**Background**

A toy brand that sells online wants a small radio-controlled quadcopter with guarded rotors, for beginners flying in living rooms. Most returns of such toys come from damage in the post, from first crashes, and from pilots who lose track of which way the aircraft points. The maker is a toy moulder. Its moulds open in a straight line, without side slides, and assembly is by hand.

**Goals**

- Hover for 0.12 h (about 7 minutes) on one charge, drawing 15 W at 3.7 V.
- Lift at least 1.4 times its weight while staying level, so that it can recover from a drop.
- Show its heading at a glance from across a room, also in dim light.
- Hold its height when the sticks are released.
- In level flight, meet a wall or door frame with its guards before a blade touches.
- Survive a fall from 1 m onto a hard floor.
- Let the owner change the battery and propellers by hand, and a motor without soldering. Loose propellers must be easy to match to their places.

**Constraints**

- Volume: 100,000 a year.
- Size ready to fly, propellers on: at most 270 x 210 x 60 mm, to fit the shipping tray.
- Flying mass: at most 65 g.
- Battery: one lithium cell that plugs into the brand's existing USB charging lead, which takes a two-pole PH2.0 plug with 2.0 mm pitch.
- Radio: the brand's 2.4 GHz handset, with a range of 30 m indoors.
- Standards: EN 71-1 and EN IEC 62115 for toys, including a blocked rotor.
- All mouldings must suit the maker's straight-opening moulds.

---

**What hovering and falling ask for**

The hover needs 15 W x 0.12 h = 1.8 Wh, or 0.49 Ah at 3.7 V. I take a stock 500 mAh cell, 37 x 22 x 7.3 mm and 13.5 g. At 15 / 3.7 = 4.05 A it lasts 0.123 h, so there is almost no reserve.

I plan for 58 g in flight. A 1 m fall brings 0.058 x 9.81 x 1 = 0.57 J. If the aircraft stops within 10 mm, it feels about 100 g, or 57 N.

**A nose and a tail that a beginner can see**

Four 68 mm rings packed in a square would be only 136 mm across and load every motor alike. That layout also looks the same from all four sides, which is what confuses beginners.

I set the rotors in a diamond instead: nose 66.3 mm ahead of the side rotors' line, tail 99.3 mm behind it, sides 56 mm out. The nose ring is drawn into a beak, and the tail ring stands 15 mm higher than the others. A white lamp shines forward into the nose ring, and red and blue lamps shine through the back.

The long tail has a price. Nose and tail together must carry half the weight for their torques to balance those of the side rotors. With the centre of mass on the side rotors' line, the nose carries 0.5 x 99.3 / 165.6 = 30% and the tail 20%. Equal loads would need the centre of mass 8.25 mm further aft, which means moving the cell 8.25 x 58 / 13.5 = 35 mm. There the boom narrows to about 18 mm, and the cell is 22 mm wide. The uneven load stays, so the nose motor must be made to bear it.

**Direct drive, and a nose motor that works hardest**

Each propeller sits straight on a coreless 8 x 16 mm motor with a 1 mm shaft. Gears would add a pinion, a wheel and a second shaft to each rotor.

The motor is rated at 0.7 mN m, with a peak of 1.25. I estimate 0.67 mN m for a side rotor lifting 15 g and 0.8 for the nose lifting 18 g. The nose motor therefore hovers a seventh over its rating and will wear first. Before release it must give way to one rated for at least 0.8 mN m, with sleeve, cap and balance reworked to suit. At full throttle I estimate 28 g a rotor, right at the peak torque. The nose limits level lift to 28 / (0.30 x 58) = 1.6 times the weight.

The canopy already spans the nose ring, so the nose motor hangs from it and from two stays, shaft down. An upright one would need a sleeve on three spokes of its own below the canopy. The cost is a separate cap and a separate propeller.

**Rings that reach the wall first**

The rings reach 34 mm from the rotor axis and the blades 26.5 mm. The blade tips turn 1 mm above the side and tail rings and 1.3 mm below the nose ring, so a ring squeezed inward slides past the tips. The drawback is that a finger laid over a ring can reach a blade. Open rings are usual on toy quadcopters, but the pack must warn users to keep fingers, hair and eyes away, and the toy tests must include a dummy finger in the blades at full throttle. If the finger comes to harm, the rings need a grille.

Each ring is a channel open below, with 0.8 mm walls; the round ones are 6 mm wide and 6.2 mm deep. A filled ring would weigh about 6 g and the channel weighs about 2 g. The open side also lets a plain mould form it.

**One frame, closed by a belly**

Rings, spokes, motor sleeves, canopy and back are one PP moulding from a two-plate mould with a stepped parting. PP is light and bends before it breaks. One piece also spares the hand assembly of four rings.

A PP belly closes the fuselage from below with ten 1.4 x 4 mm screws. Eight of them sit in tabs that reach into the ring channels, where the frame has bosses.

**Motors held by snap caps**

Each motor slides into a sleeve, and a PP cap snaps over lugs on it. Screws at the motors would add weight far from the centre. The cap's ears catch by 0.35 mm. Notches behind their legs give 3.7 mm of bending length, so the strain is 1.5 x 0.8 x 0.35 / 3.7² = 3%, which PP bears repeatedly.

**Propellers that come off by hand**

The propellers are moulded in PA6, which is tough and springy. Three flats in the bore are 0.05 mm under the shaft's size and grip it over 2.8 mm. There are three kinds: tail, side and nose. One, two or three raised dots on the blades match dots on the rings.

**A battery bay without a door**

A door would need a hinge and a latch. The cell instead slides in from the front over two cross bars, and a sprung ridge in the bay's roof drops ahead of it. The bay is 8.1 mm high, which leaves 0.8 mm for swelling. Windows in the roof let the mould's core reach the bars, so no slide is needed.

I estimate that the cell pulls out at 5 N, which suits a child's hand. That holds it to 5 / (0.0135 x 9.81) = 38 g, less than the 100 g of a 1 m fall, so a nose-first landing is likely to drive it past the ridge, onto its leads and plug. A catch that the owner lifts by finger must replace the ridge and hold over 0.0135 x 9.81 x 100 = 13 N. Its reach, its spring and a finger's way to it have still to be worked out. The cell's edge is rounded by 1.6 mm, so the catch must reach further than that, or the cell pushes it aside.

**Three supports on the floor**

Two TPU skids and a PP tail fin plug into the belly on barbed pegs. The skid struts are 2.5 mm thick at the foot. A side load of 10 N on one runner gives 10 x 18.6 / 2 / 1.53 = 61 MPa, about where PA6 would yield. Thicker struts would survive more but pass the blow on to the belly. The fall's 57 N on one runner would bend PA6 ones for good, so the skids are moulded in springy TPU, of a hard grade because a soft one would sag under the aircraft. They fold and leave most of the blow to the belly and the battery's plug below it, so the fall test must cover both, and the skids' hold in the belly.

**Board, leads and sensors**

An FR4 board, 32 x 51 x 0.8 mm, hangs on six screws above the bay. All surface parts are on its top and the sockets underneath. It carries the radio with a 31 mm quarter-wave aerial, a motion sensor and a barometer under foam for holding height. A shunt lets the controller notice a blocked rotor and cut the drives.

The slide switch bears only 0.5 A, so it works a load switch.

Motor leads are 0.6 mm thick and lie in a 1.4 mm groove under one spoke of each side and tail ring, pinched by nibs 1 mm apart. The nose leads run under the canopy. All end in 2 A plugs, against 1.7 A at full throttle.

The battery's PH2.0 pair is fixed by the charging lead. In its solid-pin form it is rated at 4.5 A, which covers the hover, but full throttle draws 4 x 1.7 = 6.8 A. That is over its rating, so it may last only seconds. A drop of 1 m ends at 4.4 m/s, and a spare lift of 0.6 times the weight stops it in 4.4 / (0.6 x 9.81) = 0.75 s. The controller therefore throttles back to 4.5 A after 2 s. Heating tests must show that the plug bears this, also in repeated bursts; if it doesn't, the 2 s must be cut.

**Assembly and repair**

1. Lay the frame upside down, push in the motors and snap on the caps.
2. Screw in the finished board and plug in the motors.
3. Press the legs into the belly, then screw the belly on.
4. Press on the propellers.
5. Turn the nose blades athwart, slide in the cell and plug it in.

To change a motor, the owner takes off its propeller, the battery and the belly, then one plug and one cap. For the nose motor the board must come out too, because the lamp closes the slit that the leads pass through.

**Check against the brief**

- Hover of 0.12 h at 15 W: 0.123 h on paper, to be tested. The nose motor runs over its rating all that time, which stays open until a stronger one is in.
- Level lift of 1.4: 1.6 estimated, for 2 s at a time, to be tested.
- Heading, height hold and 30 m range: to be tested.
- Guards first at a wall: met in level flight, by 7.5 mm.
- 1 m fall: missed on paper. The battery's ridge is the weak spot, and the fall is to be tested once a catch has replaced it.
- Battery and propellers by hand: the battery's catch and the propellers' pull-off force are to be tested.
- Motor without soldering, marked propellers: met.
- Damage in the post: not shown. The packed tray has still to be drop-tested.
- Size: met, 240 x 188 x 54 mm against 270 x 210 x 60 mm.
- Mass: 58 g planned, to be tested.
- Charging plug: met. It is over its rating at full throttle, for up to 2 s at a time, and its heating in repeated bursts is to be tested.
- EN 71-1 and EN IEC 62115, including a blocked rotor: to be tested. Finger access to the blades is the main risk.
- Straight-opening moulds: met for every moulding.
- 100,000 a year: open. The moulds' cycle times and cavities have to be worked out, and the time for hand assembly, with 16 screws, is to be tested.

The model that follows still lacks the battery catch and the stronger nose motor. Please don't release it for sale until both are in and the tests listed above are passed.

design.py (build123d, millimetres) builds the pieces and their assembly, and ends with product, the parts list, where each made piece names the folder of its shop programs. Its other words: bodies: what moves as one, the first standing still; joins: how the copies of a body hold; joints: a tree, each at 0 in the pose drawn; holds_by: the pair that keeps a setting, or hand, or load; stops: copies that meet at the end of a range; followers: pushed along until they touch; cables: drawn only; order: each copy with the way it comes from, and how far; show: about six seconds of the product at work; limbs: a latch, tab or flap that bends as part of its piece; yearly: how many are made in a year; spec: the ratings, loads, sizes and flows of such a product; drives: what moves each axis; balances: it walks, flies, swims or balances. Part 1 of 2:

FILE: design.py
"""A toy quadcopter with four guarded rotors in a diamond. x is its left, y its tail, z up."""

import functools
from bisect import bisect
from itertools import accumulate
from math import acos, asin, copysign, cos, degrees, hypot, pi, radians, sin, sqrt, tan

from build123d import *


# Mouldings
WALL = 0.8
RIB = 0.75
DRAFT = 1.5
FINE_DRAFT = 0.6
PLAY = 0.2

# Rotor axes, and the height of the lower rim of each guard ring
SIDE_X, NOSE_Y, TAIL_Y = 56, -66.3, 99.3
RIM_Z, TAIL_Z = 28, 43

# Guard rings: channels that are open below
RING_OUT, RING_IN, RING_H = 34, 28, 6.2
RING_MID = (RING_OUT + RING_IN) / 2
RING_EDGE_OUT, RING_EDGE_IN = 2.8, 1.2
NOSE_IN, NOSE_H, NOSE_EDGE_IN = 27.5, 6.8, 2.6
BEAK_R, BEAK_REACH, CHEEK_R = 12, 28, 55
BEAK_RIB_X, BEAK_RIB_Z = 5, 30
CHIN_Y, CHIN_ANGLE = -48, 1.2
LIP_ANGLE = 49  # from here to its mirror image, the belly's edge lies under the nose ring's inner wall

# Spokes: the one that carries the leads points along DUCT_*, the thin ones follow at 120 degrees
DUCT_SIDE, DUCT_TAIL = 200, 270
SPOKE_SLOPE = 13.3
THIN_SPOKE = [(0.4, -1.1), (1, -0.2), (1, 0.2), (0.45, 1.9)]  # half width, height over the crest line
DUCT_SPOKE = [(1.5, -2.4), (1.6, -0.2), (1.6, 0.2), (1.45, 1.35)]
GROOVE_W, GROOVE_ROOF = 1.4, 0.5
NIB_D, NIB_GAP, SPOKE_NIBS, GUTTER_NIBS = 0.9, 1, (10, 22), (-58, -53)  # they pinch each pair of leads in its groove
GUSSET_R, GUSSET_TOP = 8, -1.8
STAY_ANGLE, STAY_T = -19.5, 1.4
STAY = [(28, 28), (26.7, 28), (4.5, 41), (4.5, 45.4), (25.5, 33.6), (28, 33.6)]  # radius, height

# Wing tips, measured along and across a ray from the side rotor's axis
WING_ANGLE, WING_FOOT, WING_RISE = 26, 32.6, 24
WING = [(29.8, -12.4, 8.3, 5), (42.8, 3.4, 12.6, 7)]  # along, leading edge, trailing edge, top
WINGLET_FROM, WINGLET_TO, WINGLET_EDGES, WINGLET_TOP = 41.5, 43.9, (3.4, 13.4), 7.5
WING_RIBS = (5, 39)

# Deck between the rings
DECK_H, DECK_END = 2.5, 8.3
WAIST_X, WAIST_Y, WAIST_R = 30, -37.3, 14.5

# Seam between frame and belly: level, then up the tail boom
SEAM = [(9, RIM_Z), (55, 35.4), (63.5, TAIL_Z)]
BOOM = [(13, 17.6, 0.2), (19, 15.5, 0.17), (27, 13.1, 0.15), (34, 11.2, 0.12), (45, 8.1, 0.1), (55, 5.6, 0.1), (63.5, 4.5, 0.1)]  # y, half width at the seam, the belly's lean

# Canopy and back: y, half width, crown height, fullness
CANOPY = [(-103, 3, 33, 2.4), (-99, 4, 37, 2.4), (-92, 4.8, 41.6, 2.5), (-80, 5.3, 48, 2.7), (-66, 6.6, 52.6, 2.8), (-57, 7.5, 53.4, 2.5),
          (-48, 8.6, 53.8, 2.3), (-40, 9.6, 53.4, 2.3), (-32, 10, 51.8, 2.3), (-24, 9.2, 48.8, 2.3), (-15, 7.8, 44.6, 2.3), (-3, 5, 38.5, 2.3)]
BACK = [(-38, 8.3, 36, 2.4), (-33, 13.4, 38.6, 2.4), (-24, 16, 39.4, 2.4), (-16, 18.6, 40.3, 2.6), (-8, 20.2, 41, 2.9), (0, 20.4, 41.3, 3), (8, 19.7, 41.3, 3),
        *((y, half, top, 2.4) for (y, half, _), top in zip(BOOM, (41.3, 41.4, 42, 43.4, 46, 48.4, 49.5))), (68.5, 4.3, 48.6, 2.4)]
BULKHEAD_Y, BROW_Y = -40.5, -93.2
ARCH = [(-41, 39), (-43.5, 42.4), (-49, 44.4), (-60, 45.1), (-72, 44), (-81, 41.2), (-89, 37.2), (-93, 34.4)]  # the canopy's lower edge over the nose ring
GUTTER_Z = 47.4
SLIT_W = 1
TONGUE_W, TONGUE_TOP = 8.6, 30.3
LAMP_D, LAMP_L, LAMP_Z = 3, 4, 32

# Motor 8 x 16, its sleeve, cap and propeller
CAN_D, CAN_L, SHAFT_D, SHAFT_L = 8, 16, 1, 6
NECK_D, NECK_H = 3.2, 0.3
BORE_D, SEAT_D, CRUSH_W, CRUSH_RAMP = 8.3, 7.8, 0.9, 0.8  # crush ribs grip the can at SEAT_D
SLEEVE_RIBS, SLEEVE_RIB_IN, CAP_RIB_IN = (45, 135, 225, 315), 0.8, 2.3
SLEEVE_D, SLEEVE_TOP_D, SLEEVE_FOOT, SLEEVE_TOP = 10, 9.7, -9.6, 2.3
LIP_T, LIP_HOLE = 0.8, 4
NOSE_SLEEVE_Z = 36.2
LUG_W, LUG_OUT, LUG_H = 1.8, 0.45, 1.6
CAP_H, NOSE_CAP_H, CAP_FLOOR, CAP_EDGE = 8.1, 6.1, 0.8, 0.4
CAP_HOLE, NOSE_CAP_HOLE = 4.4, 5
EAR_W, EAR_GAP, EAR_T, EAR_UP, EAR_DOWN, EAR_SLOT = 4.2, 0.1, 0.8, 3.4, 2.8, 2.2
EAR_RELIEF, EAR_PLAY = 2, 0.15
CAP_EARS, CAP_WINDOWS, NOSE_CAP_EARS, NOSE_CAP_WINDOWS = (60, 180, 300), (120, 240), (0, 180), (90, 270)
WINDOW_W, WINDOW_DOWN = 2.4, 3.3
DUCT_W, DUCT_R = 3, 5.8
FACE_Z = SLEEVE_TOP - LIP_T
NOSE_FACE_Z = NOSE_SLEEVE_Z - NOSE_CAP_H + CAP_FLOOR
HUB_D, HUB_MOUTH, HUB_END, HUB_VENT = 3, 3.6, 2.5, 0.7  # mouth and end from the blades' plane
HUB_BORE, HUB_FLATS, HUB_GRIP = 1.04, 0.95, 2.8  # three flats in the bore grip the shaft
HUB_GAP, NOSE_HUB_GAP = 2.4, 0.9
BLADE = [(1, 1.8, 1.4), (4, 4, 2.2), (8, 6.2, 2.4), (12, 7.5, 2.3), (17, 8, 2), (21, 7.2, 1.5), (24, 5.3, 1), (25.8, 2.9, 0.5), (26.5, 1, 0.15)]  # radius, width, rise
BLADE_T, BLADE_EDGE = [(1, 1.4), (4, 1.25), (12, 0.8), (21, 0.8), (26.5, 0.45)], 0.4  # radius, thickness
ROOT_RIB = [(1, 1.7, 2), (5.5, 0.9, 0.3)]  # radius, width, depth
PIP_D, PIP_H, PIP_PITCH, PIP_R = 0.9, 0.25, 1.6, 11
PIPS = {"nose": 3, "side": 2, "tail": 1}  # on each blade and on the ring that its propeller belongs in

# Belly and battery bay
BELLY_Z, BELLY_EDGE = 19.8, 0.9
BELLY_FRONT, CHEEK_EDGE, SHOULDER_EDGE, STERN_EDGE = -38.6, 2.2, 1.6, 1.2
WAIST_LEAN = 0.33
FLANK = [((23.4, -21.4), (25.8, -23.4)), ((17.6, 11), (19.9, DECK_END))]  # corners of the straight flank, at the bottom and at the seam
KEEL = [(11, BELLY_Z), (17, 21.4), (55, 29.6), (63.5, 33.6), (69, 39.8), (71, 40.6)]
BAY_W, BAY_END = 23, 6.5
BARS = [(-25.4, -20.5), (-7.2, -3)]
BAR_L, BAR_Z, BAR_T, BAR_LEAD_IN = 24.6, 19, 0.9, 0.3
BATTERY, BATTERY_EDGE = (22, 37, 7.3), 1.6  # the bay leaves it 0.8 to swell
BATTERY_END, BATTERY_TOP = BAY_END - PLAY / 2, BAR_Z + BAR_T + BATTERY[2]
DETENT_W, DETENT_DROP, DETENT_LAND, SPRING_SLOT = 6, 0.7, 0.5, 1  # the cell pulls out at about 5 N
LEAF_W, LEAF_L, LEAF_PRESS = 8, 8, 0.3  # 0.35 N on a new cell
TAB_RAMP, TAB_RISE = 3.5, 3.8

# Screws: each ring screw as its ring and its angle there, on the left side
SCREW_D, SCREW_L = 1.4, 4
CBORE_D, CBORE_H = 2.9, 1.15
PILOT_D, CLEAR_D, SEAT_T = 1.1, 1.6, 0.75
BOSS_D = 3
NOSE_RING, SIDE_RING, TAIL_RING = (0, NOSE_Y, RIM_Z), (SIDE_X, 0, RIM_Z), (0, TAIL_Y, TAIL_Z)
RING_SCREWS = [(NOSE_RING, 55.5), (SIDE_RING, 222.5), (SIDE_RING, 155), (TAIL_RING, 294)]
TAB_ENDS = [49, 229, 149, 300]
BOOM_SCREW = (7.3, 31, 29)

# Skids and tail fin
SKID_X, SKID_D, SKID_END = 25.4, 2.6, 1.4
SKID_BEND_Y, SKID_BEND_R, SKID_BEND = -27, 9.5, 76
STRUT_D, STRUTS = (2.1, 2.5), [(-23.4, -18.7), (-5.2, -10)]  # diameter and y, at the runner and at the foot
FOOT_X, FOOT_W, FOOT_T, FOOT_Y = 16.8, 3, 1.2, (-20.6, -7.6)
PEG_D, PEG_HOLE, PEG_L, SOCKET_D = 2.8, 2.75, 7.5, 4.6  # peg and hole at the top of their common taper
PRONG_L, PEG_SLOT, BARB, BARB_H, BARB_PLAY = 4, 1, 0.3, 1.3, 0.15
SKID_PEGS, FIN_PEGS = [y for _, y in STRUTS], (37.2, 41.2)
FIN_SOCKET_Z = 31.4
FIN_FRONT = [(35.4, 25.8), (35.8, 21.8), (37.8, 17.5), (42, 12.4), (47.6, 8.5), (54.5, 4.5), (60.8, 1.1), (65, 0)]
FIN_BACK = [(65.9, 3.8), (63, 3.8), (59.8, 5.3), (52.6, 10.3), (46.8, 16.2), (43.8, 22), (43, 27.4)]
FIN_TOE = (67.6, 1.9)
FIN_W, FIN_TAPER, FIN_RIM, FIN_WEB = 5, 4.3, 0.8, 1

# Control board and what hangs on it
BOARD_Z, BOARD_T = 34, 0.8
BOARD = [(4.6, -39.1), (7.6, -36.4), (7.6, -31), (10.8, -26), (10.8, -16), (15.8, -8), (15.8, 6.2), (10.8, 10), (10.8, 12)]
SOCKET_Y, SOCKET = -34.8, (5.9, 4.5, 6)  # JST PH header, for the cell and for the motors
SOCKET_PITCH, SOCKET_PIN, SOCKET_PIN_Y, PLUG_OUT = 2, 0.75, 0.55, 2
BOARD_SCREWS, BOARD_HOLE = [(5.3, SOCKET_Y + SOCKET_PIN_Y), (7, -26), (7.5, 9)], 1.6  # the first pair takes the push and pull of the battery's plug
GRIP, GRIP_Z, GRIP_LEAD_Z = (6.4, 4.5, 2.4), 17.6, 18.8  # the head of the battery plug's moulded grip, below the belly
MOTOR_SOCKET_X, MOTOR_SOCKET_Y = 15, (-3.4, 3.6)
SWITCH_Y, SWITCH, SWITCH_PITCH, SWITCH_PIN = 6, (3.9, 8.6, 3.5), 2.5, 0.8
KNOB, KNOB_H, SWITCH_TRAVEL, KNOB_PLAY = 1.5, 5, 2, 0.5
LAMP_Y, LAMP_LEAD_Y, LAMP_PITCH, LAMP_PIN = -39.9, -37.6, 2.54, 0.8
AERIAL_AT, AERIAL_D, AERIAL_L, AERIAL_PIN = (-3.6, 10.6), 0.7, 31, 0.8
BAROMETER_AT, PAD, PAD_WINDOW, PAD_T, PAD_CORNER = (7.4, -19.6), 6, 3.2, 1, 0.5
HEADING_LAMPS, LIGHT_HOLE = (6.6, 3.5), 1.6
LEAD_D, LEAD_BEND, BATTERY_LEAD_D, BATTERY_LEAD_BEND = 0.6, 2, 1.2, 3.7  # AWG 28 and AWG 24


def slope(angle):
    return tan(radians(angle))


def polar(r, angle, centre=(0, 0)):
    return centre[0] + r * cos(radians(angle)), centre[1] + r * sin(radians(angle))


def along(points, at):
    """The height of a broken line of (place, height) points, level beyond its ends."""
    k = bisect([p[0] for p in points], at)
    if k in (0, len(points)):
        return points[min(k, len(points) - 1)][1]
    (a, low), (b, high) = points[k - 1], points[k]
    return low + (high - low) * (at - a) / (b - a)


def crest(r):
    """The height of the spokes' widest line over the ring's rim."""
    return (r - RING_IN - WALL / 2) * slope(SPOKE_SLOPE)


def both(shape):
    return [shape, shape.mirror(Plane.YZ)]


def pair(x, y, *z):
    return [(x, y, *z), (-x, y, *z)]


def across(profile, half):
    """A side profile of (y, z) points, extruded to both sides."""
    with BuildPart() as prism:
        with BuildSketch(Plane.YZ):
            Polygon(*profile, align=None)
        extrude(amount=half, both=True)
    return prism.part


def web(profile, thickness):
    """A profile of (x, z) points, extruded across y."""
    with BuildPart() as plate:
        with BuildSketch(Plane.XZ):
            Polygon(*profile, align=None)
        extrude(amount=thickness / 2, both=True)
    return plate.part


def turned(profile):
    """A profile of (radius, z) points, revolved about z."""
    with BuildPart() as body:
        with BuildSketch(Plane.XZ):
            Polygon(*profile, align=None)
        revolve(axis=Axis.Z)
    return body.part


def post(d, start, end, draft=FINE_DRAFT):
    """A round post or pin along z, d across at start, that narrows toward end by its draft."""
    return turned([(0, start), (d / 2, start), (d / 2 - abs(end - start) * slope(draft), end), (0, end)])


def block(x, y, start, end, draft=FINE_DRAFT):
    """A block over the spans x and y at height start, that narrows toward end by its draft."""
    lean = abs(end - start) * slope(draft)
    with BuildPart() as body:
        for z, less in ((start, 0), (end, lean)):
            with BuildSketch(Plane.XY.offset(z)):
                with Locations((sum(x) / 2, sum(y) / 2)):
                    Rectangle(x[1] - x[0] - 2 * less, y[1] - y[0] - 2 * less)
        loft(ruled=True)
    return body.part


def span(width, middle=0):
    return middle - width / 2, middle + width / 2


def blended(rows, count):
    """Rows at even steps of y, on curves that pass through the given ones and never overshoot them."""
    rates = [[(v - u) / (b[0] - a[0]) for u, v in zip(a, b)] for a, b in zip(rows, rows[1:])]
    slopes = [rates[0], *([2 * p * q / (p + q) if p * q > 0 else 0 for p, q in zip(a, b)] for a, b in zip(rates, rates[1:])), rates[-1]]
    out = []
    for i in range(count):
        y = rows[0][0] + (rows[-1][0] - rows[0][0]) * i / (count - 1)
        k = min(bisect([r[0] for r in rows], y), len(rows) - 1) - 1
        h = rows[k + 1][0] - rows[k][0]
        t = (y - rows[k][0]) / h
        out.append([(1 + 2 * t) * (1 - t) ** 2 * a + t * (1 - t) ** 2 * h * p + t * t * (3 - 2 * t) * b + t * t * (t - 1) * h * q
                    for a, b, p, q in zip(rows[k], rows[k + 1], slopes[k], slopes[k + 1])])
    return out


def vault(y, half, base, top, fullness):
    """One section of the fuselage: a full ellipse on a flat base, leaning in by the draft."""
    lean = (top - base) * slope(DRAFT)
    turns = [k * pi / 400 for k in range(401)]
    rise = [sin(t) ** (2 / fullness) if 0 < k < 400 else 0 for k, t in enumerate(turns)]
    fine = [Vector((half - lean * r) * copysign(abs(cos(t)) ** (2 / fullness), cos(t)), y, base + (top - base) * r) for t, r in zip(turns, rise)]
    run = [0, *accumulate((b - a).length for a, b in zip(fine, fine[1:]))]
    spots = [(bisect(run, s := run[-1] * k / 16) - 1, s) for k in range(1, 16)]
    points = [fine[0], *(fine[i] + (fine[i + 1] - fine[i]) * ((s - run[i]) / (run[i + 1] - run[i])) for i, s in spots), fine[-1]]
    ways = [Vector(-lean, 0, way * (top - base)).normalized() * (run[-1] / 16) for way in (1, -1)]
    return Wire([Edge.make_spline(points, ways, parameters=list(range(17)), scale=False), Edge.make_line(points[-1], points[0])])


def fuselage(rows, inset=0):
    """A smooth body through rows; with inset, the room under a wall of that thickness."""
    rows = blended(rows, 24)
    sections = []
    for k, (y, half, top, fullness) in enumerate(rows):
        a, b = rows[max(k - 1, 0)], rows[min(k + 1, len(rows) - 1)]
        flare, climb = (hypot(1, (b[i] - a[i]) / (b[0] - a[0])) for i in (1, 2))
        end = inset * ((k == 0) - (k == len(rows) - 1))
        base = min(along(SEAM, y), SEAM[1][1]) - 1 - inset
        sections.append(vault(y + end, half - inset * flare, base, top - inset * climb, fullness))
    return Solid.make_loft(sections)


def under_seam():
    """All that lies below the frame's rim along the fuselage."""
    return across([(-110, 10), (75, 10), (75, TAIL_Z), *SEAM[::-1], (-110, RIM_Z)], SIDE_X - RING_OUT - 1)


def under_chin():
    """The wedge by which the nose ring's rim rises toward the beak."""
    reach = 70
    return across([(CHIN_Y, RIM_Z), (CHIN_Y - reach, RIM_Z + reach * slope(CHIN_ANGLE)), (CHIN_Y - reach, 10), (CHIN_Y, 10)], RING_OUT + 3)


def under_arch():
    """The room that the nose propeller's air takes under the canopy."""
    with BuildPart() as room:
        with BuildSketch(Plane.YZ):
            with BuildLine():
                Spline(*ARCH)
                Polyline(ARCH[-1], (BROW_Y, 26), (BULKHEAD_Y + 0.1, 26), ARCH[0])
            make_face()
        extrude(amount=12, both=True)
    return room.part


def ring(inset=0):
    """A round guard ring on z = 0; with inset, its channel."""
    height = RING_H - inset
    lean = height * slope(DRAFT)
    with BuildPart() as body:
        with BuildSketch(Plane.XZ) as section:
            Polygon((RING_IN + inset, 0), (RING_OUT - inset, 0), (RING_OUT - inset - lean, height), (RING_IN + inset + lean, height), align=None)
            for side, edge in ((-1, RING_EDGE_OUT), (0, RING_EDGE_IN)):
                fillet(section.vertices().group_by(Axis.Y)[-1].sort_by(Axis.X)[side], edge - inset)
        revolve(axis=Axis.Z)
    return body.part


def nose_ring(inset=0):
    """The nose ring, drawn out into a beak; with inset, its channel."""
    height, big, small = NOSE_H - inset, RING_OUT - inset, BEAK_R - inset
    near, far = CHEEK_R - RING_OUT, CHEEK_R - BEAK_R
    behind = (far**2 - near**2 - BEAK_REACH**2) / (2 * BEAK_REACH)
    cheek = pair(*polar(big, -degrees(asin(behind / near))))
    tip = pair(*polar(small, -degrees(asin((behind + BEAK_REACH) / far)), (0, -BEAK_REACH)))
    with BuildPart() as body:
        with BuildSketch():
            with BuildLine():
                ThreePointArc(cheek[0], (0, big), cheek[1])
                RadiusArc(cheek[1], tip[1], inset - CHEEK_R)
                ThreePointArc(tip[1], (0, -BEAK_REACH - small), tip[0])
                RadiusArc(tip[0], cheek[0], inset - CHEEK_R)
            make_face()
        extrude(amount=height, taper=DRAFT)
        fillet(body.faces().sort_by(Axis.Z)[-1].edges(), RING_EDGE_OUT - inset)
        with BuildSketch(Plane.XZ) as hole:
            edge, r = NOSE_EDGE_IN - inset, NOSE_IN + inset
            lean = height * slope(DRAFT)
            Polygon((0, 0), (r, 0), (r + lean, height), (r + lean + edge + 0.1, height), (r + lean + edge + 0.1, height + 1), (0, height + 1), align=None)
            fillet(hole.vertices().sort_by_distance((r + lean, height))[0], edge)
        revolve(axis=Axis.Z, mode=Mode.SUBTRACT)
    return body.part


def deck_outline(inset=0):
    """The deck's plan: hollow at the waist, and ending inside the rings."""
    with BuildSketch() as plan:
        Polygon((-20, -44), (20, -44), (WAIST_X, WAIST_Y), (34, -21), (34, DECK_END - inset), (-34, DECK_END - inset), (-34, -21), (-WAIST_X, WAIST_Y), align=None)
        with Locations(*pair(WAIST_X, WAIST_Y)):
            Circle(WAIST_R + inset, mode=Mode.SUBTRACT)
        with Locations((0, NOSE_Y), *pair(SIDE_X, 0)):
            Circle(RING_MID - inset, mode=Mode.SUBTRACT)
    return plan.faces().sort_by(SortBy.AREA)[-1]


def under_wing(half=16):
    """The wedge by which a wing tip's underside rises, in the wing's own frame."""
    reach = 16
    return web([(WING_FOOT, 0), (WING_FOOT + reach, reach * slope(WING_RISE)), (WING_FOOT + reach, -5), (WING[0][0] - 2, -5), (WING[0][0] - 2, 0)], 2 * half)


def wing(inset=0):
    """A swept wing tip with its winglet, along x from the side rotor's axis; with inset, its hollow."""
    with BuildPart() as tip:
        for k, (out, lead, trail, top) in enumerate(WING):
            base = (out - WING_FOOT) * slope(WING_RISE) - 1.5
            lead, trail, top = lead + inset * 1.6, trail - inset * 1.1, top - inset
            with BuildSketch(Plane.YZ.offset(out + inset * (1 - 3 * k))) as section:
                Polygon((lead - 0.4, base), (trail + 0.3, base), (trail - 0.7, top), (lead + 1, top), align=None)
                fillet(section.vertices().group_by(Axis.Y)[-1], 1.4 - inset)
        loft(ruled=True)
        if not inset:
            add(block((WINGLET_FROM, WINGLET_TO), WINGLET_EDGES, 3, WINGLET_TOP, DRAFT))
            add(block((WINGLET_FROM + WALL, WINGLET_TO - WALL), (WINGLET_EDGES[0] + 1.2, WINGLET_EDGES[1] - WALL), 3, WINGLET_TOP - 1.6), mode=Mode.SUBTRACT)
            add(under_wing(), mode=Mode.SUBTRACT)
    return tip.part


def spoke(section, start, end):
    """A spoke along x that climbs from the sleeve to the ring."""
    with BuildPart() as bar:
        for r in (start, end):
            with BuildSketch(Plane.YZ.offset(r)):
                Polygon(*((half, crest(r) + z) for half, z in section), *((-half, crest(r) + z) for half, z in section[::-1]), align=None)
        loft(ruled=True)
    return bar.part


def lug():
    """A catch along x on a sleeve that ends at z = 0; its ramp leads the cap's ear over it."""
    r = SLEEVE_D / 2
    return web([(r - 0.4, 0.1), (r - 0.1, 0.1), (r + LUG_OUT, LUG_H - 0.4), (r + LUG_OUT, LUG_H), (r - 0.4, LUG_H)], LUG_W)


def crush_ribs(angles, tip, foot):
    """Sharp-crested ribs along a can's bore, with a ramp that starts at the height tip"""
    crest_r, wall = SEAT_D / 2, (SEAT_D + CRUSH_W) / 2
    with BuildPart() as rib:
        with BuildSketch(Plane.XY.offset(foot)):
            Polygon((crest_r, 0), (wall, -CRUSH_W / 2), (wall, CRUSH_W / 2), align=None)
        extrude(amount=tip - foot)
        add(web([(crest_r - 1, tip), (BORE_D / 2 + 0.05, tip), (crest_r - 0.05, tip + copysign(CRUSH_RAMP, foot - tip))], 2), mode=Mode.SUBTRACT)
    return [Rot(Z=a) * rib.part for a in angles]


def motor_bore(mouth, floor):
    """The can's way into a sleeve: a chamfer, a drafted bore and crush ribs along it."""
    with BuildPart() as room:
        add(turned([(0, mouth), (BORE_D / 2 + 0.15, mouth), (BORE_D / 2, mouth + 0.3), (CAN_D / 2 + 0.06, floor), (0, floor)]))
        add(crush_ribs(SLEEVE_RIBS, mouth + SLEEVE_RIB_IN, floor + 0.1), mode=Mode.SUBTRACT)
    return room.part


def nibs(at, low, high):
    """Two nibs that face each other across a groove along x"""
    return [Pos(at, side * (NIB_GAP + NIB_D) / 2) * post(NIB_D, low, high, 0) for side in (-1, 1)]


@functools.cache
def spider():
    """The sleeve and the three spokes of a round ring, the lead duct along x."""
    inner, root, wall = SLEEVE_D / 2 - 0.7, SLEEVE_D / 2 + 1, RING_IN + WALL / 2
    thin = (120, 240)
    with BuildPart() as hub:
        add(turned([(0, SLEEVE_FOOT), (SLEEVE_D / 2, SLEEVE_FOOT), (SLEEVE_D / 2 + 0.05, crest(SLEEVE_D / 2)), (SLEEVE_TOP_D / 2, SLEEVE_TOP), (0, SLEEVE_TOP)]))
        fillet(hub.edges().sort_by(Axis.Z)[-1], 0.6)
        add([Rot(Z=a) * spoke(THIN_SPOKE, inner, wall) for a in thin])
        add([Rot(Z=a) * web([(inner, crest(inner) + 1.2), (GUSSET_R + 1, crest(GUSSET_R + 1) + 1.2), (GUSSET_R, crest(GUSSET_R) + 1.9), (inner, GUSSET_TOP)], RIB) for a in (0, *thin)])
        add([Rot(Z=a) * web([(wall - 0.2, THIN_SPOKE[0][1]), (RING_OUT - WALL / 2, 0), (RING_OUT - WALL / 2, 0.3), (wall - 0.2, 0.3)], RIB) for a in thin])
        add(spoke(DUCT_SPOKE, inner, RING_IN + WALL - 0.1))
        add(web([(inner, SLEEVE_FOOT), (root - 0.3, SLEEVE_FOOT), (root, SLEEVE_FOOT + 1.2), (root + 2, crest(root + 2) - 2.2), (inner, crest(inner) - 2)], 2 * DUCT_SPOKE[0][0] - 0.1))
        add([Pos(Z=SLEEVE_FOOT) * Rot(Z=a) * lug() for a in CAP_EARS])
        add(motor_bore(SLEEVE_FOOT, FACE_Z), mode=Mode.SUBTRACT)
        add(post(LIP_HOLE, FACE_Z - 1, SLEEVE_TOP + 1), mode=Mode.SUBTRACT)
    return hub.part


def groove():
    """The leads' way out of the sleeve, along the duct spoke and through the ring's inner wall."""
    with BuildPart() as way:
        add(spoke([(GROOVE_W / 2 + 0.05, -5), (GROOVE_W / 2 - 0.05, GROOVE_ROOF)], CAN_D / 2 - 1, RING_IN + WALL + 0.6))
        add([nib for r in SPOKE_NIBS for nib in nibs(r, -15, 2)], mode=Mode.SUBTRACT)
    return way.part


SPIDERS = [Pos(SIDE_RING) * Rot(Z=DUCT_SIDE), Pos(-SIDE_X, 0, RIM_Z) * Rot(Z=180 - DUCT_SIDE), Pos(TAIL_RING) * Rot(Z=DUCT_TAIL)]
WING_PLACE = Pos(SIDE_RING) * Rot(Z=WING_ANGLE)


def bore(centre):
    return NOSE_IN if centre == NOSE_RING else RING_IN


def ring_screw(centre, angle):
    """Where a screw's head bears, in a ring's channel."""
    return *polar((bore(centre) + RING_OUT) / 2, angle, centre), centre[2] + CBORE_H


BELLY_SCREWS = [p for at in (*(ring_screw(*s) for s in RING_SCREWS), BOOM_SCREW) for p in pair(*at)]


def bridge(centre, angle, width, start):
    """A rib or a screw boss across a ring's channel."""
    return Pos(centre) * Rot(Z=angle) * block((bore(centre) + 0.2, RING_OUT - 0.1), span(width), start, NOSE_H, -FINE_DRAFT)


def lug_way():
    """The flat and the notch over a nose lug, through which the mould reaches it"""
    r = SLEEVE_D / 2
    return Pos(0, NOSE_Y) * block((r - 0.02, r + 3), span(LUG_W + 0.2), NOSE_SLEEVE_Z + LUG_H, 56, -FINE_DRAFT)


def pips(count, top):
    """A row of raised dots along x on a face at the height top"""
    return [Pos((k - (count - 1) / 2) * PIP_PITCH) * post(PIP_D, top - 0.4, top + PIP_H, 10) for k in range(count)]


def lip_rebate():
    """Room for the belly's edge under the bulkhead and the nose ring's inner wall."""
    start = LIP_ANGLE - 0.5
    with BuildPart() as rebate:
        with BuildSketch(Plane.XZ):
            Polygon((NOSE_IN - 3, -1), (NOSE_IN + WALL + 0.5, -1), (NOSE_IN + WALL + 0.4, WALL + 0.05), (NOSE_IN - 3, WALL + 0.05), align=None)
        revolve(axis=Axis.Z, revolution_arc=180 - 2 * start)
    return Pos(NOSE_RING) * Rot(Z=start) * rebate.part


@functools.cache
def make_frame():
    nose_sleeve = lambda top: Pos(0, NOSE_Y) * post(SLEEVE_D, NOSE_SLEEVE_Z, top, -FINE_DRAFT)
    boom_bosses = lambda top: [Pos(p) * post(BOSS_D, BOOM_SCREW[2] + SEAT_T, top, -FINE_DRAFT) for p in pair(*BOOM_SCREW[:2])]
    rounds = [Pos(p) for p in (*pair(*SIDE_RING), TAIL_RING)]

    # The hollow side, less the ribs and bosses that stand in it
    with BuildPart() as canopy_room:
        add(fuselage(CANOPY, WALL))
        add(across([(BULKHEAD_Y + 0.15, 26), (BULKHEAD_Y + WALL, 26), (BULKHEAD_Y + WALL + 0.4, 56), (BULKHEAD_Y - 0.2, 56)], 12), mode=Mode.SUBTRACT)
        add(across([(BROW_Y - 0.05, 26), (BROW_Y - WALL, 26), (BROW_Y - WALL - 0.3, 46), (BROW_Y + 0.2, 46)], 12), mode=Mode.SUBTRACT)
        add(nose_sleeve(56), mode=Mode.SUBTRACT)
        add(both(block((CAN_D / 2, 9), span(4, NOSE_Y), 43, 56, -FINE_DRAFT)), mode=Mode.SUBTRACT)
        add(both(block(span(RIB, (GROOVE_W + RIB) / 2), (NOSE_Y + 4.4, BULKHEAD_Y + 0.3), GUTTER_Z, 56, -FINE_DRAFT)), mode=Mode.SUBTRACT)
        add([Rot(Z=90) * nib for y in GUTTER_NIBS for nib in nibs(y, GUTTER_Z, 56)], mode=Mode.SUBTRACT)
    with BuildPart() as room:
        add([at * ring(WALL) for at in rounds])
        add(Pos(NOSE_RING) * nose_ring(WALL))
        add(Pos(Z=RIM_Z) * deck_outline(WALL))
        extrude(amount=DECK_H - WALL, dir=(0, 0, 1))
        add(both(WING_PLACE * wing(WALL)))
        add(fuselage(BACK, WALL))
        add(canopy_room.part)
        ribs = [(SIDE_RING, a) for a in (DUCT_SIDE + 120, DUCT_SIDE + 240, *WING_RIBS)] + [(TAIL_RING, DUCT_TAIL + 120), (NOSE_RING, STAY_ANGLE)]
        add([r for centre, a in ribs for r in both(bridge(centre, a, RIB, 0.2))], mode=Mode.SUBTRACT)
        add(both(block(span(RIB, BEAK_RIB_X), (NOSE_Y - BEAK_REACH - BEAK_R, NOSE_Y - NOSE_IN + 0.2), BEAK_RIB_Z, 36, -FINE_DRAFT)), mode=Mode.SUBTRACT)
        add([b for s in RING_SCREWS for b in both(bridge(*s, BOSS_D, CBORE_H + SEAT_T))], mode=Mode.SUBTRACT)
        add([Pos(p) * post(BOSS_D, BOARD_Z + BOARD_T, 56, -FINE_DRAFT) for at in BOARD_SCREWS for p in pair(*at)], mode=Mode.SUBTRACT)
        add(boom_bosses(56), mode=Mode.SUBTRACT)

    with BuildPart() as hull:
        add(fuselage(CANOPY))
        add(under_arch(), mode=Mode.SUBTRACT)
        add(fuselage(BACK))
        add(under_seam(), mode=Mode.SUBTRACT)

    with BuildPart() as frame:
        # Rings, deck, wing tips and fuselage, hollowed from below
        add([at * ring() for at in rounds])
        add(Pos(NOSE_RING) * nose_ring())
        add(Pos(Z=RIM_Z) * deck_outline())
        extrude(amount=DECK_H, dir=(0, 0, 1))
        add(both(WING_PLACE * wing()))
        add(hull.part)
        add([room.part, under_chin()], mode=Mode.SUBTRACT)
        add(lip_rebate(), mode=Mode.SUBTRACT)

        # Motor sleeves on their spokes
        add([at * spider() for at in SPIDERS])
        add([at * groove() for at in SPIDERS], mode=Mode.SUBTRACT)
        add(nose_sleeve(46))
        stay = web(STAY, 3) & block((0, 30), span(STAY_T), STAY[0][1], 46)
        add(both(Pos(0, NOSE_Y) * Rot(Z=STAY_ANGLE) * stay - under_chin()))
        add(both(Pos(0, NOSE_Y, NOSE_SLEEVE_Z) * lug()))
        add(both(lug_way()), mode=Mode.SUBTRACT)
        tail = NOSE_FACE_Z + CAN_L
        add(Pos(0, NOSE_Y) * motor_bore(NOSE_SLEEVE_Z, tail), mode=Mode.SUBTRACT)
        add(Pos(0, NOSE_Y) * post(CAN_D - 2, tail - 1, tail + 3), mode=Mode.SUBTRACT)
        add(block(span(GROOVE_W + 0.1), (NOSE_Y, NOSE_Y + SLEEVE_D / 2 + 1), tail + 2.6, NOSE_SLEEVE_Z - 1, -FINE_DRAFT), mode=Mode.SUBTRACT)

        # Bulkhead: the tongue's notch, the lamp's seat and the slit for the nose motor's leads
        with BuildSketch(Plane.XZ.offset(-BULKHEAD_Y)):
            Polygon(*pair(TONGUE_W / 2 + PLAY, 26), *pair(TONGUE_W / 2 + PLAY - 0.05, TONGUE_TOP + PLAY)[::-1], align=None)
            Polygon(*pair(LAMP_D / 2 + 2 * PLAY, TONGUE_TOP), *pair(LAMP_D / 2 + PLAY, LAMP_Z)[::-1], align=None)
            Polygon(*pair(SLIT_W / 2 + 0.2, LAMP_Z), *pair(SLIT_W / 2, 49)[::-1], align=None)
            with Locations((0, LAMP_Z)):
                Circle(LAMP_D / 2 + PLAY)
        extrude(amount=1.8, both=True, mode=Mode.SUBTRACT)

        # Screw bosses in the boom and all pilot holes
        add(boom_bosses(along(SEAM, BOOM_SCREW[1]) + 1))
        add([Pos(p) * post(PILOT_D, 0, SCREW_L + 0.5, 0) for p in BELLY_SCREWS], mode=Mode.SUBTRACT)
        add([Pos(*p, BOARD_Z) * post(PILOT_D, 0, SCREW_L + 0.7, 0) for at in BOARD_SCREWS for p in pair(*at)], mode=Mode.SUBTRACT)

        # The switch's slot and the heading lamps' windows
        add(block(span(KNOB + 2 * KNOB_PLAY), span(KNOB + SWITCH_TRAVEL + 2 * KNOB_PLAY, SWITCH_Y), 39, 43), mode=Mode.SUBTRACT)
        add([Pos(p) * post(LIGHT_HOLE, 38, 43) for p in pair(*HEADING_LAMPS)], mode=Mode.SUBTRACT)

        # The dots that tell which propeller belongs in each ring
        for at, count in zip(rounds, (PIPS["side"], PIPS["side"], PIPS["tail"])):
            add([at * Pos(Y=RING_MID - 0.8) * pip for pip in pips(count, RING_H)])
        add([Pos(NOSE_RING) * Rot(Z=90) * Pos(Y=RING_MID - 0.4) * pip for pip in pips(PIPS["nose"], NOSE_H)])
    return frame.part


def tub_outline(z, inset):
    """The belly's plan at height z: hollow waist, straight flank, tapering boom."""
    up = (z - BELLY_Z) / (RIM_Z - BELLY_Z)
    (x0, y0), (x1, y1) = ([a + (b - a) * up for a, b in zip(*corner)] for corner in FLANK)
    waist = WAIST_R + (RIM_Z - z) * WAIST_LEAN + inset * 1.05
    front = BELLY_FRONT + inset
    chin = (WAIST_X - sqrt(waist**2 - (front - WAIST_Y) ** 2), front)
    shoulder, hip = (x0 - inset, y0 + 0.7 * inset), (x1 - inset * 1.05, y1 - 0.1 * inset)
    boom = [(half + lean * (z - along(SEAM, y)) - inset * 1.07, y) for y, half, lean in BOOM[1:]]
    end = (boom[-1][0] - 0.3, KEEL[-1][0] - inset)
    with BuildSketch(Plane.XY.offset(z)) as plan:
        with BuildLine():
            ThreePointArc(chin, polar(waist, 150, (WAIST_X, WAIST_Y)), shoulder)
            Line(shoulder, hip)
            Spline(hip, *boom, end)
            mirror(about=Plane.YZ)
            Line(*pair(*chin))
            Line(*pair(*end))
        make_face()
    return plan.sketch.face()


def tub(inset=0):
    """The belly's body; with inset, the room in it."""
    keel = [(y - inset * (0.1, 0.2, 0.3, 0.6, 0.6, 0)[k], z + inset * (1, 1, 1, 0.85, 0.9, 1)[k]) for k, (y, z) in enumerate(KEEL)]
    with BuildPart() as body:
        loft([tub_outline(BELLY_Z - 1, inset), tub_outline(TAIL_Z + 1, inset)], ruled=True)
        with BuildSketch(Plane.YZ):
            with BuildLine():
                Polyline(keel[4], (75, keel[5][1] + 1.6), (75, 10), (-45, 10), (-45, BELLY_Z + inset), *keel[:3])
                ThreePointArc(*keel[2:5])
            make_face()
        extrude(amount=40, both=True, mode=Mode.SUBTRACT)
    return body.part


def tab(centre, start, end):
    """A stretch of a ring's channel between two angles, as high as a tab's ramp rises."""
    inner, outer = bore(centre) + WALL + PLAY / 2, RING_OUT - WALL - PLAY / 2
    lean = RING_H * slope(DRAFT)
    with BuildPart() as sector:
        with BuildSketch(Plane.XZ):
            Polygon((inner, 0), (outer, 0), (outer - lean / 2, 2.4), (outer - 0.4, TAB_RISE), (inner + lean, TAB_RISE), align=None)
        revolve(axis=Axis.Z, revolution_arc=abs(end - start))
    return Pos(centre) * Rot(Z=min(start, end)) * sector.part


def tab_place(k):
    """Where the level part of a tab ends: x runs on along the channel."""
    (centre, angle), end = RING_SCREWS[k], TAB_ENDS[k]
    return Pos(centre) * Rot(Z=end) * Pos(RING_MID) * Rot(Z=copysign(90, end - angle))


def tab_end(k):
    """A tab's screw pad, and the ramp with which it sinks into the channel."""
    (centre, angle), end = RING_SCREWS[k], TAB_ENDS[k]
    way, pad = copysign(1, end - angle), CBORE_H + SEAT_T
    back = -2 * RING_MID * sin(radians(abs(end - angle))) + 1.2
    side = web([(back, 0), (0, 0), (TAB_RAMP, TAB_RISE), (TAB_RAMP - 1.1, TAB_RISE), (pad * TAB_RAMP / TAB_RISE - 1.1, pad), (back, pad)], 9)
    return tab_place(k) * side & tab(centre, angle - way * 10, end + way * 10)


# Each peg's place and the top of its socket
PEGS = [*(p for y in SKID_PEGS for p in pair(FOOT_X, y, BELLY_Z + PEG_L)), *((0, y, FIN_SOCKET_Z) for y in FIN_PEGS)]


def bar_way(bar, start=BAR_Z + BAR_T):
    """The window in the bay's roof over a cross bar, through which the mould reaches it"""
    return block(span(BAY_W), (bar[0] - 0.05, bar[1] + 0.05), start, RIM_Z + 3, -FINE_DRAFT)


def bar_lead_in(bar):
    """The chamfer on a cross bar's front edge, over which the cell slides in."""
    top = BAR_Z + BAR_T
    return across([(bar[0] - 0.1, top - BAR_LEAD_IN), (bar[0] + 4 * BAR_LEAD_IN, top + 0.02), (bar[0] - 0.1, top + 0.02)], BAY_W / 2 - 0.1)


def detent():
    """A ridge under the strip of roof that spans the bay's mouth. It springs down ahead of the cell's upper edge, and holds it with a flank of 45 degrees"""
    tip, root = BATTERY_TOP - DETENT_DROP, RIM_Z + 0.1
    heel = BATTERY_END - BATTERY[1] + BATTERY_EDGE * (2 - sqrt(2)) - DETENT_DROP
    toe = heel - DETENT_LAND
    return across([(heel, tip), (heel + root - tip, root), (toe - 0.8 * (root - tip), root), (toe, tip)], DETENT_W / 2)


def leaf_pad():
    """The ramped pad at the tip of the roof's leaf, drawn into the cell that it presses down on the cross bars"""
    end, tip, root = BARS[1][0] - PLAY, BATTERY_TOP - LEAF_PRESS, RIM_Z + 0.1
    return across([(end, root), (end - 4, root), (end - 1.8, tip), (end - 0.6, tip)], LEAF_W / 2 - 0.5)


def spring_slots():
    """The slots that free the detent's strip and the leaf from the rest of the roof"""
    strip = SOCKET_Y + SOCKET[1] / 2 + 1.5 * PLAY
    slot = lambda x, y: block(x, y, RIM_Z - 0.5, RIM_Z + 2 * WALL, 0)
    return [slot(span(BAY_W - 2 * PLAY), (strip - SPRING_SLOT, strip)), *both(slot((LEAF_W / 2, LEAF_W / 2 + SPRING_SLOT), (BARS[1][0] - LEAF_L, BARS[1][0] + 1)))]


def duct_notch():
    """Room for the root of the tail ring's lead duct."""
    return block(span(2 * DUCT_SPOKE[1][0] + 2 * PLAY), (KEEL[-1][0] - 2, KEEL[-1][0] + 1), TAIL_Z + DUCT_SPOKE[0][1] - 0.1, TAIL_Z + 2, -FINE_DRAFT)


@functools.cache
def make_belly():
    top = RIM_Z + WALL
    with BuildPart() as trough:
        add(tub(WALL))
        add(block(span(BAY_W + 2.4 * WALL), (-50, BAY_END + 1.2 * WALL), BELLY_Z, TAIL_Z + 2), mode=Mode.SUBTRACT)
        add(across([(-30.5, BELLY_Z), (-37.2, 25.5), (-37.5, TAIL_Z + 2), (-45, TAIL_Z + 2), (-45, BELLY_Z)], 40), mode=Mode.SUBTRACT)
        # Sockets for the pegs, with ribs to the bay's wall and the flank, and the boom's screw bosses
        add([Pos(p) * post(SOCKET_D, BELLY_Z, BELLY_Z + PEG_L) for y in SKID_PEGS for p in pair(FOOT_X, y)], mode=Mode.SUBTRACT)
        add([rib for y in SKID_PEGS for rib in both(block((BAY_W / 2, 30), span(RIB + 0.15, y), BELLY_Z, BELLY_Z + PEG_L - 1))], mode=Mode.SUBTRACT)
        add(block(span(SOCKET_D), (FIN_PEGS[0] - SOCKET_D / 2, FIN_PEGS[1] + SOCKET_D / 2), BELLY_Z, FIN_SOCKET_Z), mode=Mode.SUBTRACT)
        add([Pos(p) * post(CBORE_D + 2.5 * WALL, BELLY_Z, BOOM_SCREW[2] + SEAT_T) for p in pair(*BOOM_SCREW[:2])], mode=Mode.SUBTRACT)
        add(both(block((BOOM_SCREW[0], 15), span(RIB + 0.2, BOOM_SCREW[1]), BELLY_Z, BOOM_SCREW[2])), mode=Mode.SUBTRACT)

    with BuildPart() as flange:
        with BuildSketch(Plane.XY.offset(RIM_Z)):
            add(deck_outline(WALL + PLAY))
            for (centre, angle), end, start in zip(RING_SCREWS[:3], TAB_ENDS, (90, 190, 190)):
                add(both(Pos(Z=-RIM_Z) * tab(centre, start, end).faces().sort_by(Axis.Z)[0]))
            # The lip under the nose ring's inner wall and the bulkhead
            with BuildSketch(mode=Mode.PRIVATE) as lip:
                Polygon((0, NOSE_Y), *pair(*polar(2 * RING_OUT, LIP_ANGLE, NOSE_RING)), align=None)
                with Locations((0, NOSE_Y)):
                    Circle(RING_MID, mode=Mode.INTERSECT)
                    Circle(NOSE_IN + 0.03, mode=Mode.SUBTRACT)
            add(lip.sketch)
            with Locations((0, BULKHEAD_Y)):
                Rectangle(20, 5, align=(Align.CENTER, Align.MIN))
            # Clear of the root of each lead duct
            with Locations(*(Pos(Z=-RIM_Z) * at * Pos(RING_IN + WALL) for at in SPIDERS[:2])):
                Rectangle(3.6, 3.5, mode=Mode.SUBTRACT)
        extrude(amount=WALL)
        add(block(span(TONGUE_W), (BULKHEAD_Y, BULKHEAD_Y + WALL), top, TONGUE_TOP))
        add(tab(TAIL_RING, 540 - TAB_ENDS[3], TAB_ENDS[3]) & block(span(60), span(80, TAIL_Y), TAIL_Z, TAIL_Z + WALL, 0))
        add([t for k in range(len(TAB_ENDS)) for t in both(tab_end(k))])

    with BuildPart() as belly:
        add(tub())
        fillet([e for e in belly.edges() if abs(e.center().Y - FLANK[0][0][1]) < 5 and abs(e.center().X) > 20 and e.bounding_box().size.Z > 5], SHOULDER_EDGE)
        for end, edge in ((BELLY_FRONT, CHEEK_EDGE), (KEEL[-1][0], STERN_EDGE)):
            fillet([e for e in belly.edges() if abs(e.center().Y - end) < 0.1 and e.bounding_box().size.Z > 3], edge)
        keel = [f for f in belly.faces() if f.normal_at().Z < -0.6]
        rim = [e for f in keel for e in f.edges() if abs(e.center().X) > 3]
        fillet(rim, BELLY_EDGE)
        add(across([(-45, RIM_Z), *SEAM, (75, TAIL_Z), (75, 50), (-45, 50)], 40), mode=Mode.SUBTRACT)
        add(flange.part)
        add(trough.part, mode=Mode.SUBTRACT)

        # Battery bay, its cross bars and the window of the socket
        add(block(span(BAY_W), (-45, BAY_END), BELLY_Z - 1, RIM_Z), mode=Mode.SUBTRACT)
        add([block(span(BAR_L), bar, BAR_Z + BAR_T, BAR_Z) for bar in BARS])
        add([bar_way(bar) for bar in BARS], mode=Mode.SUBTRACT)
        add([bar_lead_in(bar) for bar in BARS], mode=Mode.SUBTRACT)
        add(block(span(SOCKET[0] + 3 * PLAY), span(SOCKET[1] + 3 * PLAY, SOCKET_Y), RIM_Z - 1, top + 1, 0), mode=Mode.SUBTRACT)
        add(duct_notch(), mode=Mode.SUBTRACT)

        # The two springs in the roof that hold the cell
        add(spring_slots(), mode=Mode.SUBTRACT)
        add([detent(), leaf_pad()])

        # Sunk screw holes and peg holes
        add([Pos(p) * turned([(0, -8), (CBORE_D / 2 + 0.08, -8), (CBORE_D / 2, 0), (CLEAR_D / 2, 0), (CLEAR_D / 2, 1), (0, 1)]) for p in BELLY_SCREWS], mode=Mode.SUBTRACT)
        add([Pos(x, y) * post(PEG_HOLE, top + 0.1, BELLY_Z - 1, -FINE_DRAFT) for x, y, top in PEGS], mode=Mode.SUBTRACT)
    return belly.part


def peg(start, top):
    """A peg, solid at its root and tight in its tapered hole. The barbs of its split end spring out over the socket's top, and are pinched together to take it out"""
    r, ledge = PEG_D / 2, top + BARB_PLAY
    barb = turned([(0, ledge), (r, ledge), (r, ledge + 0.25), (r - BARB - 0.15, top + BARB_H), (0, top + BARB_H)])
    with BuildPart() as pin:
        add(post(PEG_D, ledge, start, -FINE_DRAFT))
        add([Pos(Y=side * BARB) * barb for side in (-1, 1)])
        with BuildSketch(Plane.YZ):
            with Locations((0, top)):
                SlotOverall(2 * PRONG_L, PEG_SLOT, rotation=90)
        extrude(amount=PEG_D, both=True, mode=Mode.SUBTRACT)
    return pin.part

@functools.cache
def make_left_skid():
    heel = Vector(SKID_X, 0, SKID_D / 2)
    rise = Vector(FOOT_X, 0, BELLY_Z - FOOT_T / 2) - heel
    splay = Plane(origin=heel, x_dir=(0, 1, 0), z_dir=Vector(0, 1, 0).cross(rise))
    with BuildPart() as skid:
        with BuildLine(splay) as runner:
            Line((SKID_END, 0), (SKID_BEND_Y, 0))
            JernArc((SKID_BEND_Y, 0), (-1, 0), SKID_BEND_R, -SKID_BEND)
        with BuildSketch(Plane(origin=heel + (0, SKID_END, 0), z_dir=(0, 1, 0), x_dir=(0, 0, 1))):
            Circle(SKID_D / 2)
        sweep(path=runner.wire())
        fillet([e for f in skid.faces().filter_by(GeomType.PLANE) for e in f.edges()], 0.7)
        for low, high in STRUTS:
            way = rise + (0, high - low, 0)
            with Locations(Plane(origin=heel + (0, low, 0), z_dir=way)):
                Cone(STRUT_D[0] / 2, STRUT_D[1] / 2, way.length - 0.1, align=(Align.CENTER, Align.CENTER, Align.MIN))
        add(block(span(FOOT_W, FOOT_X), FOOT_Y, BELLY_Z, BELLY_Z - FOOT_T, 0))
        add([Pos(FOOT_X, y) * peg(BELLY_Z, BELLY_Z + PEG_L) for y in SKID_PEGS])
    return skid.part


def make_right_skid():
    with BuildPart() as skid:
        add(make_left_skid())
        mirror(about=Plane.YZ, mode=Mode.REPLACE)
    return skid.part


def fin_outline(x, inset):
    """The tail fin's side outline, set in by inset; its root runs on into the belly."""
    edge = Edge.make_spline([(x, y, z) for y, z in (*FIN_FRONT, FIN_TOE, *FIN_BACK)])
    spot = lambda t: edge @ t + Vector(1, 0, 0).cross(edge % t) * inset
    sides = [Edge.make_spline([spot(a + (b - a) * k / 8) for k in range(9)], [edge % a, edge % b]) for a, b in ((0, 0.46), (0.46, 0.6), (0.6, 1))]
    return Face(Wire([*sides, Edge.make_line(spot(1), spot(0))]))


@functools.cache
def make_fin():
    root = lambda drop: across([(y, along(KEEL, y) - drop) for y in (30, 50)] + [(50, 40), (30, 40)], 8)
    wide = FIN_W / 2 + 30 * slope(FIN_TAPER)
    lean = wide * slope(1)
    with BuildPart() as pocket:
        loft([fin_outline(FIN_WEB / 2, FIN_RIM + lean), fin_outline(wide + 1, FIN_RIM - 0.02)], ruled=True)
        add(root(FIN_RIM + 0.3), mode=Mode.SUBTRACT)
    with BuildPart() as fin:
        loft([fin_outline(0, 0), fin_outline(wide, lean)], ruled=True)
        add(web([(FIN_W / 2, -1), (wide, 30), (10, 30), (10, -1)], 160), mode=Mode.SUBTRACT)
        add([root(0), pocket.part], mode=Mode.SUBTRACT)
        mirror(about=Plane.YZ)
        add([Pos(0, y) * peg(along(KEEL, y) - 0.5, FIN_SOCKET_Z) for y in FIN_PEGS])
    return fin.part


def ear():
    """A slotted snap ear along x, on a cap whose mouth is at z = 0."""
    r = SLEEVE_D / 2
    inner, outer = r + EAR_GAP, r + EAR_GAP + EAR_T
    with BuildPart() as latch:
        with BuildSketch(Plane.YZ) as face:
            Polygon(*pair(EAR_W / 2, -EAR_DOWN), *pair(EAR_W / 2, EAR_UP)[::-1], align=None)
            fillet(face.vertices().group_by(Axis.Y)[-1], EAR_W / 2 - 0.1)
            Polygon(*pair(EAR_SLOT / 2 + 0.05, -EAR_DOWN - 1), *pair(EAR_SLOT / 2, LUG_H + EAR_PLAY)[::-1], align=None, mode=Mode.SUBTRACT)
        extrude(amount=outer + 1)
        add(turned([(r - 0.3, -EAR_DOWN), (outer - 0.3, -EAR_DOWN), (outer - 0.03, -EAR_DOWN + 0.3), (outer, 0), (outer - 0.04, EAR_UP), (inner + 0.3, EAR_UP),
                    (inner + 0.03, EAR_UP - 0.5), (inner, 0), (r - 0.3, 0)]), mode=Mode.INTERSECT)
    return latch.part


def cap_room(height, ears, ribs):
    """A cap's bore with its crush ribs, and the notches behind the ears' legs that let them bend over 3.7 mm"""
    floor, legs = CAP_FLOOR - height, (EAR_SLOT / 2 - 0.1, EAR_W / 2 + 0.1)
    notch = block((CAN_D / 2 - 1, SLEEVE_D), legs, -EAR_RELIEF, 0, 0) & post(SLEEVE_D + 2 * EAR_GAP + 0.02, -EAR_RELIEF, 0, 0)
    with BuildPart() as room:
        add(turned([(0, 0), (BORE_D / 2, 0), (CAN_D / 2 + 0.06, floor), (0, floor)]))
        add(crush_ribs(ribs, -CAP_RIB_IN, floor - 0.1), mode=Mode.SUBTRACT)
        add([Rot(Z=a) * side for a in ears for side in (notch, notch.mirror(Plane.XZ))])
    return room.part


def cap_window(height):
    return block((CAN_D / 2 - 0.3, SLEEVE_D), span(WINDOW_W + 0.1), -height - 0.5, -WINDOW_DOWN)


def cap(height, hole, ears, ribs, windows):
    with BuildPart() as cup:
        add(post(SLEEVE_D, 0, -height))
        fillet(cup.faces().sort_by(Axis.Z)[0].edges(), CAP_EDGE)
        add([Rot(Z=a) * ear() for a in ears])
        add([cap_room(height, ears, ribs), post(hole, -height - 1, 0, 0)], mode=Mode.SUBTRACT)
        add([Rot(Z=a) * cap_window(height) for a in windows], mode=Mode.SUBTRACT)
    return cup.part


def cap_duct():
    return block((CAN_D / 2 - 1, DUCT_R - RIB), span(GROOVE_W + 0.1), 0, CAP_FLOOR - CAP_H)


def make_motor_cap():
    rest = FACE_Z - CAN_L - SLEEVE_FOOT
    with BuildPart() as duct:
        add(block((CAN_D / 2 + 0.2, DUCT_R), span(DUCT_W + 0.1), 0, -CAP_H))
        fillet([e for e in duct.faces().sort_by(Axis.X)[-1].edges() if e.center().Z < -1], CAP_EDGE)
    with BuildPart() as cup:
        add(cap(CAP_H, CAP_HOLE, CAP_EARS, CAP_EARS, CAP_WINDOWS))
        add(duct.part)
        add(cap_duct(), mode=Mode.SUBTRACT)
        # Three ledges carry the motor's tail over the leads' loop
        add([Rot(Z=a) * block((CAN_D / 2 - 0.9, CAN_D / 2 + 0.3), span(1), CAP_FLOOR - CAP_H, rest) for a in CAP_EARS])
    return cup.part


def make_nose_cap():
    return cap(NOSE_CAP_H, NOSE_CAP_HOLE, NOSE_CAP_EARS, SLEEVE_RIBS, NOSE_CAP_WINDOWS)


def blade_section(r, width, rise):
    """A flat-bottomed aerofoil at radius r, its leading edge up and toward +y."""
    edge = lambda side, up: Vector(r, side * width / 2, side * rise / 2 + up)
    low, thick = -BLADE_EDGE / 2, along(BLADE_T, r)
    return Wire([Edge.make_line(edge(-1, low), edge(1, low)), Edge.make_line(edge(1, low), edge(1, -low)),
                 Edge.make_spline([edge(1, -low), edge(0, low + thick), edge(-1, -low)], parameters=[0, 1, 2]), Edge.make_line(edge(-1, -low), edge(-1, low))])


def root_rib(out):
    """The tapering rib that ties a blade to the hub, on the side of the hub's mouth."""
    with BuildPart() as rib:
        for r, width, depth in ROOT_RIB:
            pitch = along([(row[0], row[2] / row[1]) for row in BLADE], r)
            with BuildSketch(Plane.YZ.offset(r)):
                Polygon(*((s * width / 2, s * pitch * width / 2) for s in (-1, 1)), *pair(0.3, -out * depth), align=None)
        loft(ruled=True)
    return rib.part


def propeller(out, gap, dots):
    """Two blades that lift when turned anticlockwise. The hub's closed end points up (out = 1) or down (out = -1);
    the shaft bottoms in it and so sets the gap to the motor's face."""
    blade = Solid.make_loft([blade_section(*row) for row in BLADE])
    mouth, end, floor = -out * HUB_MOUTH, out * HUB_END, out * (SHAFT_L - gap - HUB_MOUTH)
    grip = floor - out * HUB_GRIP
    with BuildPart() as rotor:
        add(turned([(0, mouth), (HUB_D / 2 - 0.05, mouth), (HUB_D / 2, 0), (HUB_D / 2 - 0.05, end), (0, end)]))
        for turn in (Rot(Z=0), Rot(Z=180)):
            add(turn * blade)
            add(turn * root_rib(out))
            add([turn * Pos(PIP_R) * pip for pip in pips(dots, along(BLADE_T, PIP_R) - BLADE_EDGE / 2)])
        with BuildSketch(Plane.XY.offset(floor)):
            Circle(HUB_BORE / 2)
            RegularPolygon(HUB_FLATS, 3, mode=Mode.INTERSECT)
        extrude(amount=mouth - floor, mode=Mode.SUBTRACT)
        add(turned([(0, mouth), (HUB_BORE / 2 + 0.18, mouth), (HUB_BORE / 2 + 0.05, mouth + out * 0.2), (HUB_BORE / 2 + 0.03, grip - out * 0.2),
                    (HUB_VENT / 2, grip + out * 0.3), (HUB_VENT / 2, end), (0, end)]), mode=Mode.SUBTRACT)
    return rotor.part


def make_propeller_ccw():
    return propeller(1, HUB_GAP, PIPS["tail"])


def make_nose_propeller():
    return propeller(-1, NOSE_HUB_GAP, PIPS["nose"])


def make_propeller_cw():
    with BuildPart() as rotor:
        add(propeller(1, HUB_GAP, PIPS["side"]))
        mirror(about=Plane.XZ, mode=Mode.REPLACE)
    return rotor.part


def make_motor():
    """Can, fixed magnet, two bronze bushes and brush plug, the shaft's face on z = 0"""
    r, bush = CAN_D / 2, SHAFT_D / 2 + 0.02
    return turned([(0, -CAN_L), (r - 0.2, -CAN_L), (r, 0.2 - CAN_L), (r, -0.3), (r - 0.3, 0), (NECK_D / 2, 0), (NECK_D / 2, NECK_H), (bush, NECK_H), (bush, -1.5), (1, -1.5), (1, -10),
                   (bush, -10), (bush, -11.7), (2.9, -11.7), (2.9, -0.6), (r - 0.35, -0.6), (r - 0.35, -13.4), (1, -13.4), (1, -14.8), (0, -14.8)])


def make_rotor():
    """Shaft, commutator and the self-supporting winding"""
    r = SHAFT_D / 2
    return turned([(0, -14.75), (0.8, -14.75), (0.8, -13), (3.5, -13), (3.5, -1), (3.1, -1), (3.1, -12.1), (1, -12.1), (1, -11.75), (r, -11.75), (r, SHAFT_L - 0.15), (r - 0.15, SHAFT_L), (0, SHAFT_L)])


# The sockets hang under the board; the motors' sockets turn their keys inward
BATTERY_SOCKET = Pos(0, SOCKET_Y, BOARD_Z)
MOTOR_SOCKETS = {name: Pos(side * MOTOR_SOCKET_X, MOTOR_SOCKET_Y[row], BOARD_Z) * Rot(Z=side * 90)
                 for name, side, row in (("nose", 1, 1), ("left", 1, 0), ("right", -1, 0), ("tail", -1, 1))}
PLUS, MINUS = 1, -1


def socket_pin(socket, pole):
    """Where a socket's plus (pin 1) or minus (pin 2) meets the board. Holes, copper and leads all go by it."""
    return tuple((socket * Pos(pole * SOCKET_PITCH / 2, SOCKET_PIN_Y)).position)[:2]


def board_holes():
    """Each hole of the control board: x, y and diameter."""
    return [*((*p, BOARD_HOLE) for at in BOARD_SCREWS for p in pair(*at)), *pair(LAMP_PITCH / 2, LAMP_LEAD_Y, LAMP_PIN),
            *((*socket_pin(socket, pole), SOCKET_PIN) for socket in (BATTERY_SOCKET, *MOTOR_SOCKETS.values()) for pole in (PLUS, MINUS)),
            *((0, SWITCH_Y + k * SWITCH_PITCH, SWITCH_PIN) for k in (-1, 0, 1)), (*AERIAL_AT, AERIAL_PIN)]


def make_board():
    with BuildPart() as board:
        with BuildSketch():
            Polygon(*BOARD, *((-x, y) for x, y in BOARD[::-1]), align=None)
            for x, y, d in board_holes():
                with Locations((x, y)):
                    Circle(d / 2, mode=Mode.SUBTRACT)
        extrude(amount=BOARD_T)
    return board.part


def header():
    """A keyed two-pin JST PH socket that hangs under z = 0, its tails through the board."""
    w, d, h = SOCKET
    with BuildPart() as socket:
        Box(w, d, h, align=(Align.CENTER, Align.CENTER, Align.MAX))
        with Locations((0, 0, -1.2)):
            Box(w - 1, d - 1, h, align=(Align.CENTER, Align.CENTER, Align.MAX), mode=Mode.SUBTRACT)
        with Locations((0, d / 2, -1.2)):
            Box(0.8, 2, h, align=(Align.CENTER, Align.CENTER, Align.MAX), mode=Mode.SUBTRACT)
        with Locations(*pair(SOCKET_PITCH / 2, SOCKET_PIN_Y, BOARD_T + 0.6)):
            Cylinder(SOCKET_PIN / 2 - 0.05, BOARD_T + h - 0.8, align=(Align.CENTER, Align.CENTER, Align.MAX))
    return socket.part
